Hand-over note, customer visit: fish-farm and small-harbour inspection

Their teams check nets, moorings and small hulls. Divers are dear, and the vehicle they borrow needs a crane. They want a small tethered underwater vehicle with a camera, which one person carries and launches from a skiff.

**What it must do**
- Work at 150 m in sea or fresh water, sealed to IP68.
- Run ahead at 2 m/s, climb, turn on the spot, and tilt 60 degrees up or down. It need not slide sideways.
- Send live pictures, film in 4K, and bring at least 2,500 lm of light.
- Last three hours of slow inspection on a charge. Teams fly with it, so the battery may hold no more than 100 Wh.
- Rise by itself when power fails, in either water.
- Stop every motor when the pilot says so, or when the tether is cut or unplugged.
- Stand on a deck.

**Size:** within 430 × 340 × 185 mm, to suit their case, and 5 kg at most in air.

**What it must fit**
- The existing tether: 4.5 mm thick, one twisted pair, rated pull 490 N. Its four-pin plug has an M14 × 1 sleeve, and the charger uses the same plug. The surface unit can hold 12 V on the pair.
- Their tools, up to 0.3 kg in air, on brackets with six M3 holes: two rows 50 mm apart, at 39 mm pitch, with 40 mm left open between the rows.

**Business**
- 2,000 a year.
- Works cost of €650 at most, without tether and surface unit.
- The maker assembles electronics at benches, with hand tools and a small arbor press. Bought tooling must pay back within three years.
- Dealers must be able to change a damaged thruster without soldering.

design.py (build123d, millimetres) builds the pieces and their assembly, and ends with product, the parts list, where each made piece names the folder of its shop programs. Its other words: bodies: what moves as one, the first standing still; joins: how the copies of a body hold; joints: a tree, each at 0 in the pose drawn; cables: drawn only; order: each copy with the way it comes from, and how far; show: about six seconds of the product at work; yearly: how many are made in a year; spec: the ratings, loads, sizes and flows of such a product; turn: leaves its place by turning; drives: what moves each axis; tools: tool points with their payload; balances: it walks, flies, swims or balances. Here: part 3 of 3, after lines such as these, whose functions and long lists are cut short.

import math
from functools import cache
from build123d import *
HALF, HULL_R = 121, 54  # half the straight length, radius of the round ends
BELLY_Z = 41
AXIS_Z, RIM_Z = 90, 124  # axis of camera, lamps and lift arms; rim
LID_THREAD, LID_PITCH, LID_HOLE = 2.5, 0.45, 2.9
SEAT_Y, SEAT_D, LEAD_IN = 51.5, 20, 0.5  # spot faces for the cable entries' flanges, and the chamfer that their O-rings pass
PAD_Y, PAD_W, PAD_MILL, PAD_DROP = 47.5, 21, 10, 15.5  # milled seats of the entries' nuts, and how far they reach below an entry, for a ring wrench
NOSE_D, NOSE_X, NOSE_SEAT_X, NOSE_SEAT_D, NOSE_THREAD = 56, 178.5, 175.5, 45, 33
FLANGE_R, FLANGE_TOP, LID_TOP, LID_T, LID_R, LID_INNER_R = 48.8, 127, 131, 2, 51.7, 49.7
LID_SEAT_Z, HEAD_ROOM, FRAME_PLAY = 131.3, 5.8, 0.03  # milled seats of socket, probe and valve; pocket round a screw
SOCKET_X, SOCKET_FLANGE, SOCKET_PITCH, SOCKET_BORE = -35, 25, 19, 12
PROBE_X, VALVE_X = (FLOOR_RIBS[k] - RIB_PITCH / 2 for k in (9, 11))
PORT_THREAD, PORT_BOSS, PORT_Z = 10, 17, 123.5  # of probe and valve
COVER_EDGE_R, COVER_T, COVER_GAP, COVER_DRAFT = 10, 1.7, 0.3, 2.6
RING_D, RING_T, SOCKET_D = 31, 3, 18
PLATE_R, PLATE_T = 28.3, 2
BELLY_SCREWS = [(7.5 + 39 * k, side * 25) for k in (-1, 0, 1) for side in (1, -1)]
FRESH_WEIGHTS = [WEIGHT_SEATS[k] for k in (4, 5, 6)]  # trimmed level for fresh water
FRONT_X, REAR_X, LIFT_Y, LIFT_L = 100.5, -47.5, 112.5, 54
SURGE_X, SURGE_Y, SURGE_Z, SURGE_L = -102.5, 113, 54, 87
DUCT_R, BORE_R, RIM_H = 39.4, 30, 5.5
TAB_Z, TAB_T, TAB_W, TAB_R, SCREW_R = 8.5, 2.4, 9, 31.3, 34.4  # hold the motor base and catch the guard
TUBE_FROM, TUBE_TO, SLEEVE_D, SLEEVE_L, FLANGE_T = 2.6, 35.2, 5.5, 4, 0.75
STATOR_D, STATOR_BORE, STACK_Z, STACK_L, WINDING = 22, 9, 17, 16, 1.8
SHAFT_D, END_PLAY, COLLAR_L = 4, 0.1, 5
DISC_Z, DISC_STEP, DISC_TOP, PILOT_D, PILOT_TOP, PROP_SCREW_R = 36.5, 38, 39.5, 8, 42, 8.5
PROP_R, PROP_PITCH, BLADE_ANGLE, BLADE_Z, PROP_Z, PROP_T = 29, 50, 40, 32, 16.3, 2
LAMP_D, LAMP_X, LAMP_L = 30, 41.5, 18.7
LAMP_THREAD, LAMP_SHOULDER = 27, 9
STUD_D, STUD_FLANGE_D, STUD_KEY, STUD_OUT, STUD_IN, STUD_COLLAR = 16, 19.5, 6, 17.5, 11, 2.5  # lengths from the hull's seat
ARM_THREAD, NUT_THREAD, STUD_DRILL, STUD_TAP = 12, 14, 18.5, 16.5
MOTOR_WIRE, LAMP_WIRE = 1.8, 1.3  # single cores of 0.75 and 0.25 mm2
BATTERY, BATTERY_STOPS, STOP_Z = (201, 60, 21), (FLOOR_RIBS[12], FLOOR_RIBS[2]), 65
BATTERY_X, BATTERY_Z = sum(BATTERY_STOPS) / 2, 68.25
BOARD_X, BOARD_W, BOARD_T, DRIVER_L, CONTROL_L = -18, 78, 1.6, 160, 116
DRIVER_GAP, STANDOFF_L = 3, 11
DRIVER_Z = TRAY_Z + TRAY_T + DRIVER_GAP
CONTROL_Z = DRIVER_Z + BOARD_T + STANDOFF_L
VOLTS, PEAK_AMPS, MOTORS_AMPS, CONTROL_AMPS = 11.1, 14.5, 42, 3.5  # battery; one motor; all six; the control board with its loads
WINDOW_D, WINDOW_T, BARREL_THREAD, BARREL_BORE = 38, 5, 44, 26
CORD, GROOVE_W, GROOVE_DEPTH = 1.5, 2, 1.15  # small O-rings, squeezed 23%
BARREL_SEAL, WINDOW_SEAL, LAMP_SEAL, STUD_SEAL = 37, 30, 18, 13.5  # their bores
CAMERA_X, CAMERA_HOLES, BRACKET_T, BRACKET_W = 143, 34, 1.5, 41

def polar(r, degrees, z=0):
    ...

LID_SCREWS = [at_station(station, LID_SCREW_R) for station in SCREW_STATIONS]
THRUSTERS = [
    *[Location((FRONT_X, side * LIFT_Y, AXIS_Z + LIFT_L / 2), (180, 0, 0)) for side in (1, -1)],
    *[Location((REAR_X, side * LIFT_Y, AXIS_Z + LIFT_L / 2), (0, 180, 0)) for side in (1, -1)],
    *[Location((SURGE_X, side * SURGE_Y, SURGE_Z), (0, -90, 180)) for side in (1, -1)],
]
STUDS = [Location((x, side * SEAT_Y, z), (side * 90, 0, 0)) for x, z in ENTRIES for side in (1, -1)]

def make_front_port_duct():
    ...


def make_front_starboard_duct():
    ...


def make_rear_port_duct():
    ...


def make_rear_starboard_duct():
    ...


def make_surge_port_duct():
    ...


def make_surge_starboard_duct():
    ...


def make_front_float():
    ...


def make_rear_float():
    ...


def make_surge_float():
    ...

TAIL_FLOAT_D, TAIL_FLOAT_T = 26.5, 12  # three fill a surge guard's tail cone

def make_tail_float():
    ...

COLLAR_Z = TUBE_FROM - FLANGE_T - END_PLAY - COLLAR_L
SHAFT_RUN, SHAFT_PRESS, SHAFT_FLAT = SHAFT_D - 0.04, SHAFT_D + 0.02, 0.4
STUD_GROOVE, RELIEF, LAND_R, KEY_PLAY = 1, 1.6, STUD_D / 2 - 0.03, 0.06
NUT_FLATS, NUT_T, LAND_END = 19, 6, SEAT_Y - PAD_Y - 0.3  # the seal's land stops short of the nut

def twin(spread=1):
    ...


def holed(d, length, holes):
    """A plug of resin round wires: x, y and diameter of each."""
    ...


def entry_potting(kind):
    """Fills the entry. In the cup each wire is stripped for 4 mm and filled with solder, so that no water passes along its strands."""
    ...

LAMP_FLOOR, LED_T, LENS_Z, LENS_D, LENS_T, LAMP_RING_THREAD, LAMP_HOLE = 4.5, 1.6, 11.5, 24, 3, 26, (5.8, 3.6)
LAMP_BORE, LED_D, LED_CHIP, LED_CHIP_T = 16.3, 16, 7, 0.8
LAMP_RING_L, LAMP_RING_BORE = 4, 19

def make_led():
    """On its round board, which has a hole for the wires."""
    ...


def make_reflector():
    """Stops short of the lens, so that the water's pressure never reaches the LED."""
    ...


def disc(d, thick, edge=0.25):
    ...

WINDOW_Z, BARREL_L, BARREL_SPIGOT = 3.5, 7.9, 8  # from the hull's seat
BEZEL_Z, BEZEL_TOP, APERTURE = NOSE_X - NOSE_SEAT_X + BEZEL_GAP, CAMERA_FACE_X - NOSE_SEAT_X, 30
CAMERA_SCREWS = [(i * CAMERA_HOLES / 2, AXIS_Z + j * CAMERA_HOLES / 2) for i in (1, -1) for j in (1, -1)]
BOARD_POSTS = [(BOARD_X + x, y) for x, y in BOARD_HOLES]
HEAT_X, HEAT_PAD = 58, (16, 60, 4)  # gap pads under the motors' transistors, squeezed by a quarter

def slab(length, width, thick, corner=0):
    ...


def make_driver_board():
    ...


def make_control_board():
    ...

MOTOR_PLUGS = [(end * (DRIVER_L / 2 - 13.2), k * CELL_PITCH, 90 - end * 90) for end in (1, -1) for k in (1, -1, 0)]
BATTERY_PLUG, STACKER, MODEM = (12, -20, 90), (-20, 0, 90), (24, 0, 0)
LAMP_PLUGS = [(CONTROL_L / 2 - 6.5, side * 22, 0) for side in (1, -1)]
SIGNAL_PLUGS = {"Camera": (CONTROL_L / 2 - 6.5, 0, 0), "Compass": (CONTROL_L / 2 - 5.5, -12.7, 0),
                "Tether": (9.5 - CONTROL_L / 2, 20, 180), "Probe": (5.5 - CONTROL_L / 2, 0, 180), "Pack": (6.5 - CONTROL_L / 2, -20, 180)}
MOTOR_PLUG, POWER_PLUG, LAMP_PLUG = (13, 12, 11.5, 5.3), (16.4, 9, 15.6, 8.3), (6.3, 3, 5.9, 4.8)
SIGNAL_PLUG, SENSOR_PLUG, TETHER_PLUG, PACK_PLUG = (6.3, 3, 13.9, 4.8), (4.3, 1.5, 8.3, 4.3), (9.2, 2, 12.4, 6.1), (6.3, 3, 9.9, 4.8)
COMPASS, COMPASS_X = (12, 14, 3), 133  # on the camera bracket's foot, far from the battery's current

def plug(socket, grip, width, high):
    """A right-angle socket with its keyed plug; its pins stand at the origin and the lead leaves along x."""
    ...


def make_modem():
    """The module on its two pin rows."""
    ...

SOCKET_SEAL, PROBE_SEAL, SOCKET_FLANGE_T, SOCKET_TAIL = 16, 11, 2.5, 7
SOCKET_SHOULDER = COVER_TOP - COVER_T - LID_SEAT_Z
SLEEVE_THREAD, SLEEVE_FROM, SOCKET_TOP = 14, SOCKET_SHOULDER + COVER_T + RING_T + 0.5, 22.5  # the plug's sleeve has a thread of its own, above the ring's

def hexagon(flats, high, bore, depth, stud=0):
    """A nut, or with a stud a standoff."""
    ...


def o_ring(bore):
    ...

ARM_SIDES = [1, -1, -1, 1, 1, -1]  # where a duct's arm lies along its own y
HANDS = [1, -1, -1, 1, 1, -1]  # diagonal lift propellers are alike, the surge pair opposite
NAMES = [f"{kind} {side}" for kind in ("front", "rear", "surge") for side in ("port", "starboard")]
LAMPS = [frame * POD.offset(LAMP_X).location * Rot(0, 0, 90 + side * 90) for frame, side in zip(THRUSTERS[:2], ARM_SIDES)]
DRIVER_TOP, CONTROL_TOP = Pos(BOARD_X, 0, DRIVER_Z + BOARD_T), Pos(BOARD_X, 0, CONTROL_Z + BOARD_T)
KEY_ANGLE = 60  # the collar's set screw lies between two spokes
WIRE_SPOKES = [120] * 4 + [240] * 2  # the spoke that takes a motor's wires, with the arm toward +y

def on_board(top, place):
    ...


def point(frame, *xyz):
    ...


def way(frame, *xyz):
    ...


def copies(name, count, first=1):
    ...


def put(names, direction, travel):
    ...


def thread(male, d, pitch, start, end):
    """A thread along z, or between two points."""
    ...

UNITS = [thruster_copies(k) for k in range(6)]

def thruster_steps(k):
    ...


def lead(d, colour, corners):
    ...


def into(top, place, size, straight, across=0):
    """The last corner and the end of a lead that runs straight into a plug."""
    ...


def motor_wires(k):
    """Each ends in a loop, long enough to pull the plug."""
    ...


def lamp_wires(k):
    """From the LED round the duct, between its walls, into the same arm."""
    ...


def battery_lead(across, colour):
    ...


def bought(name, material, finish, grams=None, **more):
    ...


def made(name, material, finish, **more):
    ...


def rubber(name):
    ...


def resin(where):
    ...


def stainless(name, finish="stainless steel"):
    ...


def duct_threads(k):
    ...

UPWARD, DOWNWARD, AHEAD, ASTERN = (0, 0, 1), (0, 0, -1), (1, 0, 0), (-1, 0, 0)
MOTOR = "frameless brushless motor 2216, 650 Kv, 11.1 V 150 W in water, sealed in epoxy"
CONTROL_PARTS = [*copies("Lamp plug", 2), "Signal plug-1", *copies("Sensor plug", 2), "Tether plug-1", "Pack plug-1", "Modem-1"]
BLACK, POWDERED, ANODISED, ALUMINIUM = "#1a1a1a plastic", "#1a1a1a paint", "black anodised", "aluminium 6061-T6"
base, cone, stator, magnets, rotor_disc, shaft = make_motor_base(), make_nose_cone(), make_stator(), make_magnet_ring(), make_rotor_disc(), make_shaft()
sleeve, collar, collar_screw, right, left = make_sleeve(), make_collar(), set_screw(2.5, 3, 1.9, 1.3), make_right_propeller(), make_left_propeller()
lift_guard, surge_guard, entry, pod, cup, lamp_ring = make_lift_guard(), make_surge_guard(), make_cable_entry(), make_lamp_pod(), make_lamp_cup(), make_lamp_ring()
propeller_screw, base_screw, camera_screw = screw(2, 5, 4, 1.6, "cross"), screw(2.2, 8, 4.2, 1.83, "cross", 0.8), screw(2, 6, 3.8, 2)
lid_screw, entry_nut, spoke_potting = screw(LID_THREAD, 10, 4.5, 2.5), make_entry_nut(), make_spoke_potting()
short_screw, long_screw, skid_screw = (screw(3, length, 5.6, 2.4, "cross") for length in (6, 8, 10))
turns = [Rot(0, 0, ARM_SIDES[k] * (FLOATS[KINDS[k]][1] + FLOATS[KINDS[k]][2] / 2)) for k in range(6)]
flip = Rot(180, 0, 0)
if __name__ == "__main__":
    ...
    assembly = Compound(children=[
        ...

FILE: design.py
        Pos(BOARD_X, 0, DRIVER_Z) * make_driver_board(),  # Driver board-1
        *[on_board(DRIVER_TOP, place) * plug(*MOTOR_PLUG) for place in MOTOR_PLUGS],  # Motor plug
        on_board(DRIVER_TOP, BATTERY_PLUG) * plug(*POWER_PLUG),  # Battery plug-1
        on_board(DRIVER_TOP, STACKER) * slab(20.3, 5, STANDOFF_L),  # Stacker-1
        *[Pos(x, y, DRIVER_Z + BOARD_T) * hexagon(4.7, STANDOFF_L, 3, 6, 6) for x, y in BOARD_POSTS],  # Standoff
        Pos(BOARD_X, 0, CONTROL_Z) * make_control_board(),  # Control board-1
        *[on_board(CONTROL_TOP, place) * plug(*LAMP_PLUG) for place in LAMP_PLUGS],  # Lamp plug
        on_board(CONTROL_TOP, SIGNAL_PLUGS["Camera"]) * plug(*SIGNAL_PLUG),  # Signal plug-1
        *[on_board(CONTROL_TOP, SIGNAL_PLUGS[name]) * plug(*SENSOR_PLUG) for name in ("Compass", "Probe")],  # Sensor plug
        on_board(CONTROL_TOP, SIGNAL_PLUGS["Tether"]) * plug(*TETHER_PLUG),  # Tether plug-1
        on_board(CONTROL_TOP, SIGNAL_PLUGS["Pack"]) * plug(*PACK_PLUG),  # Pack plug-1
        on_board(CONTROL_TOP, MODEM) * make_modem(),  # Modem-1
        *[Pos(x, y, CONTROL_Z + BOARD_T) * short_screw for x, y in BOARD_POSTS],  # Board screw
        THRUSTERS[0] * make_front_port_duct(),  # Front port duct-1
        THRUSTERS[1] * make_front_starboard_duct(),  # Front starboard duct-1
        THRUSTERS[2] * make_rear_port_duct(),  # Rear port duct-1
        THRUSTERS[3] * make_rear_starboard_duct(),  # Rear starboard duct-1
        THRUSTERS[4] * make_surge_port_duct(),  # Surge port duct-1
        THRUSTERS[5] * make_surge_starboard_duct(),  # Surge starboard duct-1
        *[THRUSTERS[k] * turns[k] * make_front_float() for k in (0, 1)],  # Front float
        *[THRUSTERS[k] * turns[k] * make_rear_float() for k in (2, 3)],  # Rear float
        *[THRUSTERS[k] * turns[k] * make_surge_float() for k in (4, 5)],  # Surge float
        *[frame * Pos(0, 0, LIFT_L) * flip * lift_guard for frame in THRUSTERS[:4]],  # Lift guard
        *[frame * Pos(0, 0, SURGE_L) * flip * surge_guard for frame in THRUSTERS[4:]],  # Surge guard
        *[frame * Pos(0, 0, SURGE_L - RIM_H - k * TAIL_FLOAT_T) * make_tail_float() for frame in THRUSTERS[4:] for k in (1, 2, 3)],  # Tail float
        *[frame * base for frame in THRUSTERS],  # Motor base
        *[frame * Pos(*polar(SCREW_R, angle, TAB_Z + TAB_T)) * base_screw for frame in THRUSTERS for angle in (60, 180, 300)],  # Base screw
        *[frame * cone for frame in THRUSTERS],  # Nose cone
        *[frame * end * sleeve for frame in THRUSTERS for end in (Pos(0, 0, TUBE_FROM), Pos(0, 0, TUBE_TO) * flip)],  # Sleeve bearing
        *[frame * stator for frame in THRUSTERS],  # Stator
        *[frame * magnets for frame in THRUSTERS],  # Magnet ring
        *[frame * rotor_disc for frame in THRUSTERS],  # Rotor disc
        *[frame * Rot(0, 0, KEY_ANGLE) * shaft for frame in THRUSTERS],  # Shaft
        *[frame * Rot(0, 0, KEY_ANGLE) * Pos(0, 0, COLLAR_Z) * collar for frame in THRUSTERS],  # Collar
        *[frame * Rot(0, 0, KEY_ANGLE) * Location((SHAFT_D / 2 - SHAFT_FLAT + 3, 0, COLLAR_Z + COLLAR_L / 2), (0, 90, 0)) * collar_screw for frame in THRUSTERS],  # Set screw
        *[frame * right for frame, hand in zip(THRUSTERS, HANDS) if hand > 0],  # Right propeller
        *[frame * left for frame, hand in zip(THRUSTERS, HANDS) if hand < 0],  # Left propeller
        *[frame * Pos(side * PROP_SCREW_R, 0, DISC_TOP + PROP_T) * propeller_screw for frame in THRUSTERS for side in (1, -1)],  # Propeller screw
        *[place * entry for place in STUDS],  # Cable entry
        *[place * Pos(0, 0, STUD_GROOVE + GROOVE_W / 2) * o_ring(STUD_SEAL) for place in STUDS],  # Entry seal
        *[place * Pos(0, 0, SEAT_Y - PAD_Y) * entry_nut for place in STUDS],  # Entry nut
        *[place * entry_potting("double") for place in STUDS[:2]],  # Double potting
        *[place * entry_potting("single") for place in STUDS[2:]],  # Single potting
        *[frame * Rot(0, 0, side * spoke) * spoke_potting for frame, side, spoke in zip(THRUSTERS, ARM_SIDES, WIRE_SPOKES)],  # Spoke potting
        *[frame * pod for frame in THRUSTERS[:2]],  # Lamp pod
        *[place * cup for place in LAMPS],  # Lamp cup
        *[place * Pos(LAMP_HOLE[0], 0, 0) * holed(LAMP_HOLE[1], LAMP_FLOOR, [(x, y, LAMP_WIRE) for x, y in twin()]) for place in LAMPS],  # Lamp potting
        *[place * Pos(0, 0, LAMP_FLOOR) * make_led() for place in LAMPS],  # LED
        *[place * Pos(0, 0, LAMP_FLOOR + LED_T + LED_CHIP_T) * make_reflector() for place in LAMPS],  # Reflector
        *[place * Pos(0, 0, LENS_Z - GROOVE_DEPTH / 2) * o_ring(LAMP_SEAL) for place in LAMPS],  # Lamp seal
        *[place * Pos(0, 0, LENS_Z) * disc(LENS_D, LENS_T) for place in LAMPS],  # Lamp lens
        *[place * Pos(0, 0, LENS_Z + LENS_T) * lamp_ring for place in LAMPS],  # Lamp ring
    ])

product = {
    "name": "Geneinno T1 underwater drone",
    "yearly": 2000,
    "balances": True,  # it swims
    "pieces": {
        **made("Hull", "aluminium A380", POWDERED, threads=[thread(False, NOSE_THREAD, 1, (NOSE_SEAT_X, 0, AXIS_Z), (NOSE_SEAT_X - 12, 0, AXIS_Z))]),
        **made("Lid", "aluminium A380", POWDERED),
        **made("Cover", "ASA", "#ff7a26 plastic"),
        **made("Cover ring", ALUMINIUM, ANODISED),

        **made("Top float", "foam", "light grey foam"),
        **made("Wide float", "foam", "light grey foam"),
        **made("Belly plate", "PC-ABS", BLACK),
        **made("Trim weight", "stainless steel 316", "stainless steel"),
        **made("Weight pad", "foam", "dark grey foam"),
        **made("Skid", "aluminium 6061-T4", ANODISED),
        **made("Camera barrel", ALUMINIUM, ANODISED, threads=[thread(True, NOSE_THREAD, 1, -BARREL_SPIGOT, -RELIEF), thread(True, BARREL_THREAD, 1, BARREL_L, 0)]),
        **made("Bezel", ALUMINIUM, ANODISED, threads=[thread(False, BARREL_THREAD, 1, BEZEL_Z, WINDOW_Z + WINDOW_T - RELIEF)]),
        **made("Camera bracket", "aluminium 5052-H32", "aluminium"),
        **made("Tray", "aluminium 5052-H32", "aluminium"),
        **made("Battery pad", "foam", "dark grey foam"),
        **made("Battery buffer", "foam", "dark grey foam"),
        **made("Battery cradle", "PC-ABS V0", BLACK),
        **made("Driver board", "FR4", "black"),
        **made("Control board", "FR4", "black"),
        **{name: piece for k in range(6) for name, piece in made(f"{NAMES[k].capitalize()} duct", "PC", BLACK, threads=duct_threads(k)).items()},
        **made("Front float", "foam", "light grey foam"),
        **made("Rear float", "foam", "light grey foam"),
        **made("Surge float", "foam", "light grey foam"),
        **made("Tail float", "foam", "light grey foam"),
        **made("Lift guard", "PC-ABS", BLACK),
        **made("Surge guard", "PC-ABS", BLACK),
        **made("Motor base", "PBT-GF30", BLACK),
        **made("Nose cone", "PC-ABS", BLACK),
        **made("Lamp pod", "PC-ABS", BLACK),
        **made("Right propeller", "PC", BLACK),
        **made("Left propeller", "PC", BLACK),
        **made("Rotor disc", ALUMINIUM, ANODISED),
        **made("Shaft", "stainless steel 316", "stainless steel"),
        **made("Cable entry", ALUMINIUM, ANODISED, threads=[thread(True, ARM_THREAD, 1, -STUD_OUT, -STUD_COLLAR - RELIEF), thread(True, NUT_THREAD, 1, STUD_IN, LAND_END + RELIEF)]),
        **made("Lamp cup", ALUMINIUM, ANODISED, threads=[thread(True, LAMP_THREAD, 1, 0, LAMP_SHOULDER - RELIEF), thread(False, LAMP_RING_THREAD, 1, LAMP_L, LENS_Z + LENS_T)]),
        **made("Lamp ring", ALUMINIUM, ANODISED, threads=[thread(True, LAMP_RING_THREAD, 1, 0, LAMP_RING_L)]),
        "Stator": bought(MOTOR, "copper", "copper", 32),  # iron, copper and epoxy
        "Magnet ring": bought(MOTOR, "mild steel S235", "nickel", 23),  # with its magnets, plated and lacquered
        "Sleeve bearing": bought("flanged plain bearing igus H370FM-0405-04", "PPS-GF40", "dark grey plastic"),  # iglidur H370, made to run under water
        "Collar": bought("shaft collar DIN 705 A4", "stainless steel 316", "stainless steel", threads=[thread(False, 2.5, 0.45, (4, 0, COLLAR_L / 2), (SHAFT_D / 2, 0, COLLAR_L / 2))]),
        "Set screw": stainless("ISO4026 M2.5x3"),
        "Propeller screw": stainless("ISO7045 M2x5"),
        "Base screw": stainless("TAPPING 2.2x8"),
        "Lid screw": stainless(f"ISO4762 M{LID_THREAD}x10"),
        "Socket screw": stainless("ISO7045 M3x8"),
        "Belly screw": stainless("ISO7045 M3x8", "blackened steel"),
        "Skid screw": stainless("ISO7045 M3x10", "blackened steel"),
        "Tray screw": stainless("ISO7045 M3x8"),
        "Board screw": stainless("ISO7045 M3x6"),
        "Camera screw": stainless("ISO4762 M2x6"),
        "Entry nut": bought(f"bulkhead nut M{NUT_THREAD}x1, {NUT_FLATS} across flats", ALUMINIUM, ANODISED, threads=[thread(False, NUT_THREAD, 1, 0, NUT_T)]),
        "Single potting": resin("entry with three wires"),
        "Double potting": resin("entry with five wires"),
        "Spoke potting": resin("spoke"),
        "Clinch standoff": {"bought": "STANDOFF M3x5"},
        "Standoff": bought(f"hexagon standoff M3 x {STANDOFF_L}, male and female", "brass C360", "brass", threads=[thread(True, 3, 0.5, 0, -6), thread(False, 3, 0.5, STANDOFF_L, STANDOFF_L - 6)]),
        "Relief valve": bought("pressure relief valve M10x1, opens at 0.7 bar from inside, tight to 30 bar from outside", ALUMINIUM, ANODISED, 5, threads=[thread(True, PORT_THREAD, 1, 0, -8)]),
        "Lid seal": rubber(f"O-ring 270 x {CORD} NBR"),
        "Barrel seal": rubber(f"ORING {BARREL_SEAL}x{CORD}"),
        "Window seal": rubber(f"ORING {WINDOW_SEAL}x{CORD}"),
        "Socket seal": rubber(f"ORING {SOCKET_SEAL}x{CORD}"),
        "Probe seal": rubber(f"ORING {PROBE_SEAL}x{CORD}"),
        "Entry seal": rubber(f"ORING {STUD_SEAL}x{CORD}"),
        "Lamp seal": rubber(f"ORING {LAMP_SEAL}x{CORD}"),
        "Lamp potting": bought("epoxy potting resin, lamp", "epoxy", "black plastic", 0.05),
        "Window": bought("toughened glass window 38 x 5", "glass", "clear"),
        "Lamp lens": bought("toughened glass window 24 x 3", "glass", "clear"),
        "LED": bought("LED Cree XHP70.3, 6 V 11 W 1500 lm, on a 16 mm copper board", "copper", "#f2e6a0 plastic", 3),
        "Reflector": bought("LED reflector 16 mm", "aluminium", "chrome"),
        "Camera": bought("4K camera module 12 V 3 W, 8 MP, 160 degree lens, with encoder and card slot", "FR4", "black plastic", 32,
                         threads=[thread(False, 2, 0.4, (y, z - AXIS_Z, 0), (y, z - AXIS_Z, 6)) for y, z in CAMERA_SCREWS]),
        "Battery": bought("lithium polymer battery 3S 11.1 V 9000 mAh with 60 A fuse, protection board and thermistor", "ABS", "blue plastic", 560),  # three pouch cells in a sleeve
        "Tether socket": bought("underwater flange socket, 4 pins", "stainless steel 316", "blackened steel", 44,
                                threads=[thread(True, SOCKET_D, 1, SLEEVE_FROM, SOCKET_SHOULDER), thread(True, SLEEVE_THREAD, 1, SOCKET_TOP, SLEEVE_FROM)]),
        "Compass": bought("compass module LIS3MDL 3.3 V, with its lead", "FR4", "green plastic", 1),
        "Depth probe": bought("depth and temperature sensor 30 bar 3.3 V, M10x1", "stainless steel 316", "stainless steel", 10, threads=[thread(True, PORT_THREAD, 1, 0, -9)]),
        "Modem": bought("power-line modem module 3.3 V 1.5 W", "FR4", "green plastic", 8),
        "Thermal pad": bought(f"thermal gap pad {HEAT_PAD[2]} mm, ultra soft", "silicone", "light blue rubber", 9),
        "Motor plug": bought("Amass MR30PW socket with MR30 plug, 3 poles 15 A", "PA6", "yellow plastic", 3),
        "Battery plug": bought("Amass XT60PW socket with XT60 plug, 60 A", "PA6", "yellow plastic", 8),
        "Lamp plug": bought("JST PH socket with plug, 2 poles 2 A", "PA6", "white plastic", 0.3),
        "Signal plug": bought("JST PH socket with plug, 6 poles 2 A", "PA6", "white plastic", 0.7),
        "Sensor plug": bought("JST GH socket with plug, 4 poles 1 A", "PA6", "white plastic", 0.3),
        "Tether plug": bought("JST XH socket with plug, 4 poles 3 A", "PA6", "white plastic", 0.9),
        "Pack plug": bought("JST PH socket with plug, 4 poles 2 A", "PA6", "white plastic", 0.5),
        "Stacker": bought(f"board-to-board header with socket, 2 x 8 poles 3 A, {STANDOFF_L} high", "PBT-GF30", "black plastic", 2),
    },
    "bodies": {
        "hull": ["Hull-1"],
        **{f"{name} rotor": [c["Rotor disc"], c["Magnet ring"], c["Shaft"], c["Collar"], c["Set screw"], c["Propeller"], *c["Propeller screws"]] for name, c in zip(NAMES, UNITS)},
    },
    # Set screws, propeller screws and skid screws have a nylon patch; entry nuts, camera barrel, probe and valve take thread locker
    "joins": [
        *[join for c in UNITS for join in (
            [c["Shaft"], c["Rotor disc"], "press"], [c["Magnet ring"], c["Rotor disc"], "glue"], [c["Stator"], c["Motor base"], "glue"],
            *[[name, c["Motor base"], "press"] for name in c["Sleeves"]], [c["Nose cone"], c["Motor base"], "snap"], [c["Guard"], c["Duct"], "snap"],
            [c["Float"], c["Guard"], "glue"], *[[name, under, "glue"] for name, under in zip(c["Tail floats"], [c["Guard"], *c["Tail floats"]])],
            [c["Cable entry"], c["Duct"], "glue"], [c["Potting"], c["Cable entry"], "glue"], [c["Spoke potting"], c["Motor base"], "glue"])],
        *[[f"{name}-{n}", f"Lamp cup-{n}", "glue"] for n in (1, 2) for name in ("Lamp potting", "LED", "Reflector")],
        ["Top float-1", "Cover-1", "glue"],
        ["Wide float-1", "Top float-1", "glue"],
        ["Weight pad-1", "Hull-1", "glue"],
        ["Compass-1", "Camera bracket-1", "glue"],
        *[[name, "Tray-1", "press"] for name in copies("Clinch standoff", 4)],
        *[[name, "Tray-1", "glue"] for name in ["Battery pad-1", *copies("Thermal pad", 2)]],
        *[[name, "Battery-1", "glue"] for name in ["Battery cradle-1", *copies("Battery buffer", 2)]],
        *[[name, "Driver board-1", "solder"] for name in [*copies("Motor plug", 6), "Battery plug-1", "Stacker-1"]],
        *[[name, "Control board-1", "solder"] for name in CONTROL_PARTS],
    ],
    "joints": [{"name": name, "type": "hinge", "on": "hull", "moves": f"{name} rotor", "at": point(frame, 0, 0, STACK_Z), "axis": way(frame, 0, 0, 1)} for name, frame in zip(NAMES, THRUSTERS)],
    # Direct drive. 650 rpm a volt gives 0.0147 N m an ampere; with the water's drag, 11 A rated and 14.5 A peak; the winding has 0.18 ohm.
    # At 5,750 rpm and 2 m/s a propeller pushes 16.5 N, half the vehicle's drag, for 0.14 N m, 10.8 V and 110 W; at rest it pushes about 29 N for 0.17 N m.
    "drives": [{"joint": name, "by": [c["Stator"], c["Magnet ring"]], "rated": 0.15, "peak": 0.2, "speed": 34500, "brake": False} for name, c in zip(NAMES, UNITS)],
    # A tool's bracket lies on the belly plate and shares its six M3 screws, taken longer, which go 7 mm into the hull; it gets no current from the vehicle.
    "tools": [{"on": "Hull-1", "at": [BELLY_SCREWS[2][0], 0, BELLY_Z + PLATE_T], "payload_kg": 0.3}],
    # Rails:
    #   11.1 V: battery (its own fuse and protection board) > XT60 > main switch on the driver board > for each motor a 20 A fuse and a shunt.
    #     Each motor's controller reads its shunt and holds it to 14.5 A, so a fouled propeller blows no fuse; the autopilot reads their sum and holds it to 42 A.
    #   3.3 V, 0.05 A: regulator on the driver board, for the six motor controllers and their current amplifiers.
    #   11.1 V, 3.5 A: 5 A fuse > stacker > control board, for lamps and camera.
    #   3.3 V, 0.7 A: converter on the control board, for autopilot, gyro, compass, depth probe and modem.
    #   12.8 V, 2 A: charge from the tether socket > diode > 3 A fuse > charge switch on the control board > the battery's sense lead. No pin of the open socket is live.
    #     The charger feeds two comparators on the battery's thermistor, which close that switch only between 1 and 45 C.
    # Loads and their cables, in the order below:
    #   six motors, 14.5 A peak: one sensorless bridge each, with gate drivers, on the driver board; three single wires of 0.75 mm2 to an MR30 plug. No brakes, encoders or fans.
    #   two lamps, 6 V and 1.8 A: one dimmed buck driver each on the control board; two single wires of 0.25 mm2.
    #   battery: 2 x 4 mm2. Camera: supply and Ethernet to the modem. Compass and depth probe: I2C.
    #   tether socket: the modem's pair and charge. Battery's sense lead: charge and thermistor.
    # The leads of socket and probe lie in loops in the stern, so that the lid can lie beside the hull while they are plugged.
    # A thruster is changed whole, with its arm and its potted entry: its nut comes off, and its plugs pass the nut and the hole in the hull.
    # A sensor on the control board reads the hull's pressure and humidity; on a leak the autopilot warns the pilot and surfaces.
    # Motors and lamps are cooled by the water round them; until the depth probe reads water, the autopilot holds both to a fifth.
    # Stop: the main switch conducts only while the surface unit feeds 12 V down the tether's pair into an optocoupler, so its switch, a pulled plug or a cut tether
    # cuts every drive, and water in the socket cannot; under way, the pilot's disarm command or a lost link stops the six controllers' pulses.
    "cables": [
        *[wire for k in range(6) for wire in motor_wires(k)],
        *[wire for k in range(2) for wire in lamp_wires(k)],
        battery_lead(-3.6, "red"),
        battery_lead(3.6, "black"),
        lead(3, "grey", [(CAMERA_X, 0, AXIS_Z), (128, 0, AXIS_Z), *into(CONTROL_TOP, SIGNAL_PLUGS["Camera"], SIGNAL_PLUG, 68)]),
        lead(2, "grey", [(COMPASS_X - COMPASS[0] / 2, 0, 65), (119, 0, 65), *into(CONTROL_TOP, SIGNAL_PLUGS["Compass"], SENSOR_PLUG, 78)]),
        lead(2, "grey", [(PROBE_X, 0, LID_SEAT_Z - 9), (PROBE_X, 0, 106.5), (-148, -12, 103), (-148, 14, 103), (-110, 14, 103), *into(CONTROL_TOP, SIGNAL_PLUGS["Probe"], SENSOR_PLUG, 15)]),
        lead(3, "yellow", [(SOCKET_X, 0, LID_SEAT_Z - SOCKET_TAIL), (SOCKET_X, 0, 106), (-58, -10, 106), (-90, -10, 106), (-135, -29, 106), (-158, -14, 106), (-158, 14, 106), (-138, 30, 105),
                           *into(CONTROL_TOP, SIGNAL_PLUGS["Tether"], TETHER_PLUG, 20)]),
        lead(2.5, "white", [(-112, -26, BATTERY_Z + BATTERY[2] / 2), (-112, -26, 101.5), *into(CONTROL_TOP, SIGNAL_PLUGS["Pack"], PACK_PLUG, 10)]),
    ],
    "order": [
        {"put": ["Hull-1"]},
        *[put(name, AHEAD, 20) for name in ("Barrel seal-1", "Camera barrel-1", "Window seal-1", "Window-1", "Bezel-1")],
        *[step for k in range(6) for step in thruster_steps(k)],
        {"group": "camera", "steps": [{"put": ["Camera bracket-1"]}, put("Camera-1", AHEAD, 10), put(copies("Camera screw", 4), ASTERN, 10), put("Compass-1", UPWARD, 10)]},
        {"put": ["@camera"], "path": [[-16, 0, 0], [0, 0, 70]]},
        put(copies("Tray screw", 2, 5), UPWARD, 75),
        {"group": "battery", "steps": [{"put": ["Battery-1"]}, put("Battery buffer-1", AHEAD, 10), put("Battery buffer-2", ASTERN, 10), put("Battery cradle-1", DOWNWARD, 15)]},
        put("@battery", UPWARD, 75),
        {"group": "driver", "steps": [{"put": ["Driver board-1"]}, put([*copies("Motor plug", 6), "Battery plug-1", "Stacker-1"], UPWARD, 15)]},
        {"group": "control", "steps": [{"put": ["Control board-1"]}, put(CONTROL_PARTS, UPWARD, 15)]},
        {"group": "tray", "steps": [{"put": ["Tray-1"]}, put(copies("Clinch standoff", 4), DOWNWARD, 10), put("Battery pad-1", DOWNWARD, 10), put(copies("Thermal pad", 2), UPWARD, 10),
                                    put("@driver", UPWARD, 15), put(copies("Standoff", 4), UPWARD, 15)]},
        put("@tray", UPWARD, 55),
        put(copies("Tray screw", 4), UPWARD, 55),
        put("@control", UPWARD, 35),
        put(copies("Board screw", 4), UPWARD, 35),
        {"group": "lid", "steps": [{"put": ["Lid-1"]}, put("Lid seal-1", DOWNWARD, 20), put(["Socket seal-1", *copies("Probe seal", 2)], UPWARD, 10),
                                   put(["Tether socket-1", "Depth probe-1", "Relief valve-1"], UPWARD, 15), put(copies("Socket screw", 4), UPWARD, 25)]},
        put("@lid", UPWARD, 25),
        put(copies("Lid screw", len(LID_SCREWS)), UPWARD, 15),
        {"group": "cover", "steps": [{"put": ["Cover-1"]}, put("Top float-1", DOWNWARD, 20), put("Wide float-1", DOWNWARD, 20)]},
        {"put": ["@cover"], "turn": {"at": [HALF + HULL_R, 0, FLANGE_TOP + COVER_GAP], "axis": [0, 1, 0], "angle": 4}, "path": [[2.5, 0, 0], [0, 0, 30]]},  # nose first
        put("Cover ring-1", UPWARD, 15),
        {"group": "belly", "steps": [{"put": ["Belly plate-1"]}, put("Skid-1", DOWNWARD, 15), put(copies("Skid screw", 4), UPWARD, 15), put(copies("Trim weight", len(FRESH_WEIGHTS)), UPWARD, 15)]},
        put("Weight pad-1", DOWNWARD, 10),
        put("@belly", DOWNWARD, 15),
        put(copies("Belly screw", 6), DOWNWARD, 15),
    ],
    "show": [
        {"light": True, "seconds": 0.5},
        {"move": {name: hand * 720 for name, hand in zip(NAMES[:4], HANDS)}, "seconds": 1.5, "steady": True},
        {"move": {name: hand * turn for name, hand, turn in zip(NAMES, HANDS, (1080, 1080, 1080, 1080, -1080, -1080))}, "seconds": 1.5, "steady": True},
        {"move": {name: hand * turn for name, hand, turn in zip(NAMES, HANDS, (1800, 1800, 360, 360, -1800, -1800))}, "seconds": 1.5, "steady": True},
        {"move": {name: hand * turn for name, hand, turn in zip(NAMES, HANDS, (2160, 2160, 720, 720, -2520, -1080))}, "seconds": 1.5, "steady": True},
    ],
    # With its leads and three trim weights it weighs 4.40 kg and displaces 4.44 litres: 34 g light in fresh water, so that it comes up when it stops.
    # A weight takes 21 g of lift: all eight trim it for the sea, and without any it has about 100 g to spare for a tool in fresh water and 215 g in the sea.
    # The centre of buoyancy lies 5.2 mm above the centre of mass; under way the lift thrusters hold its pitch.
    # Walls and ribs of hull and lid bear the rated depth at two thirds of their yield, and the edges where the lid sits on the frames at 0.9 of it, in compression.
    "spec": {"size": [390, 305, 165], "grams": 4400, "volts": VOLTS, "ip": 68, "run_hours": 3,
             "mates": [["Tether socket-1", f"M{SLEEVE_THREAD}x1"]],  # for the sleeve of the tether's plug
             "loads": [{"on": "Tether socket-1", "newtons": 490, "way": [0, 0, 1], "at": [SOCKET_X, 0, LID_SEAT_Z + SOCKET_TOP]}]},  # the tether's rated pull
}
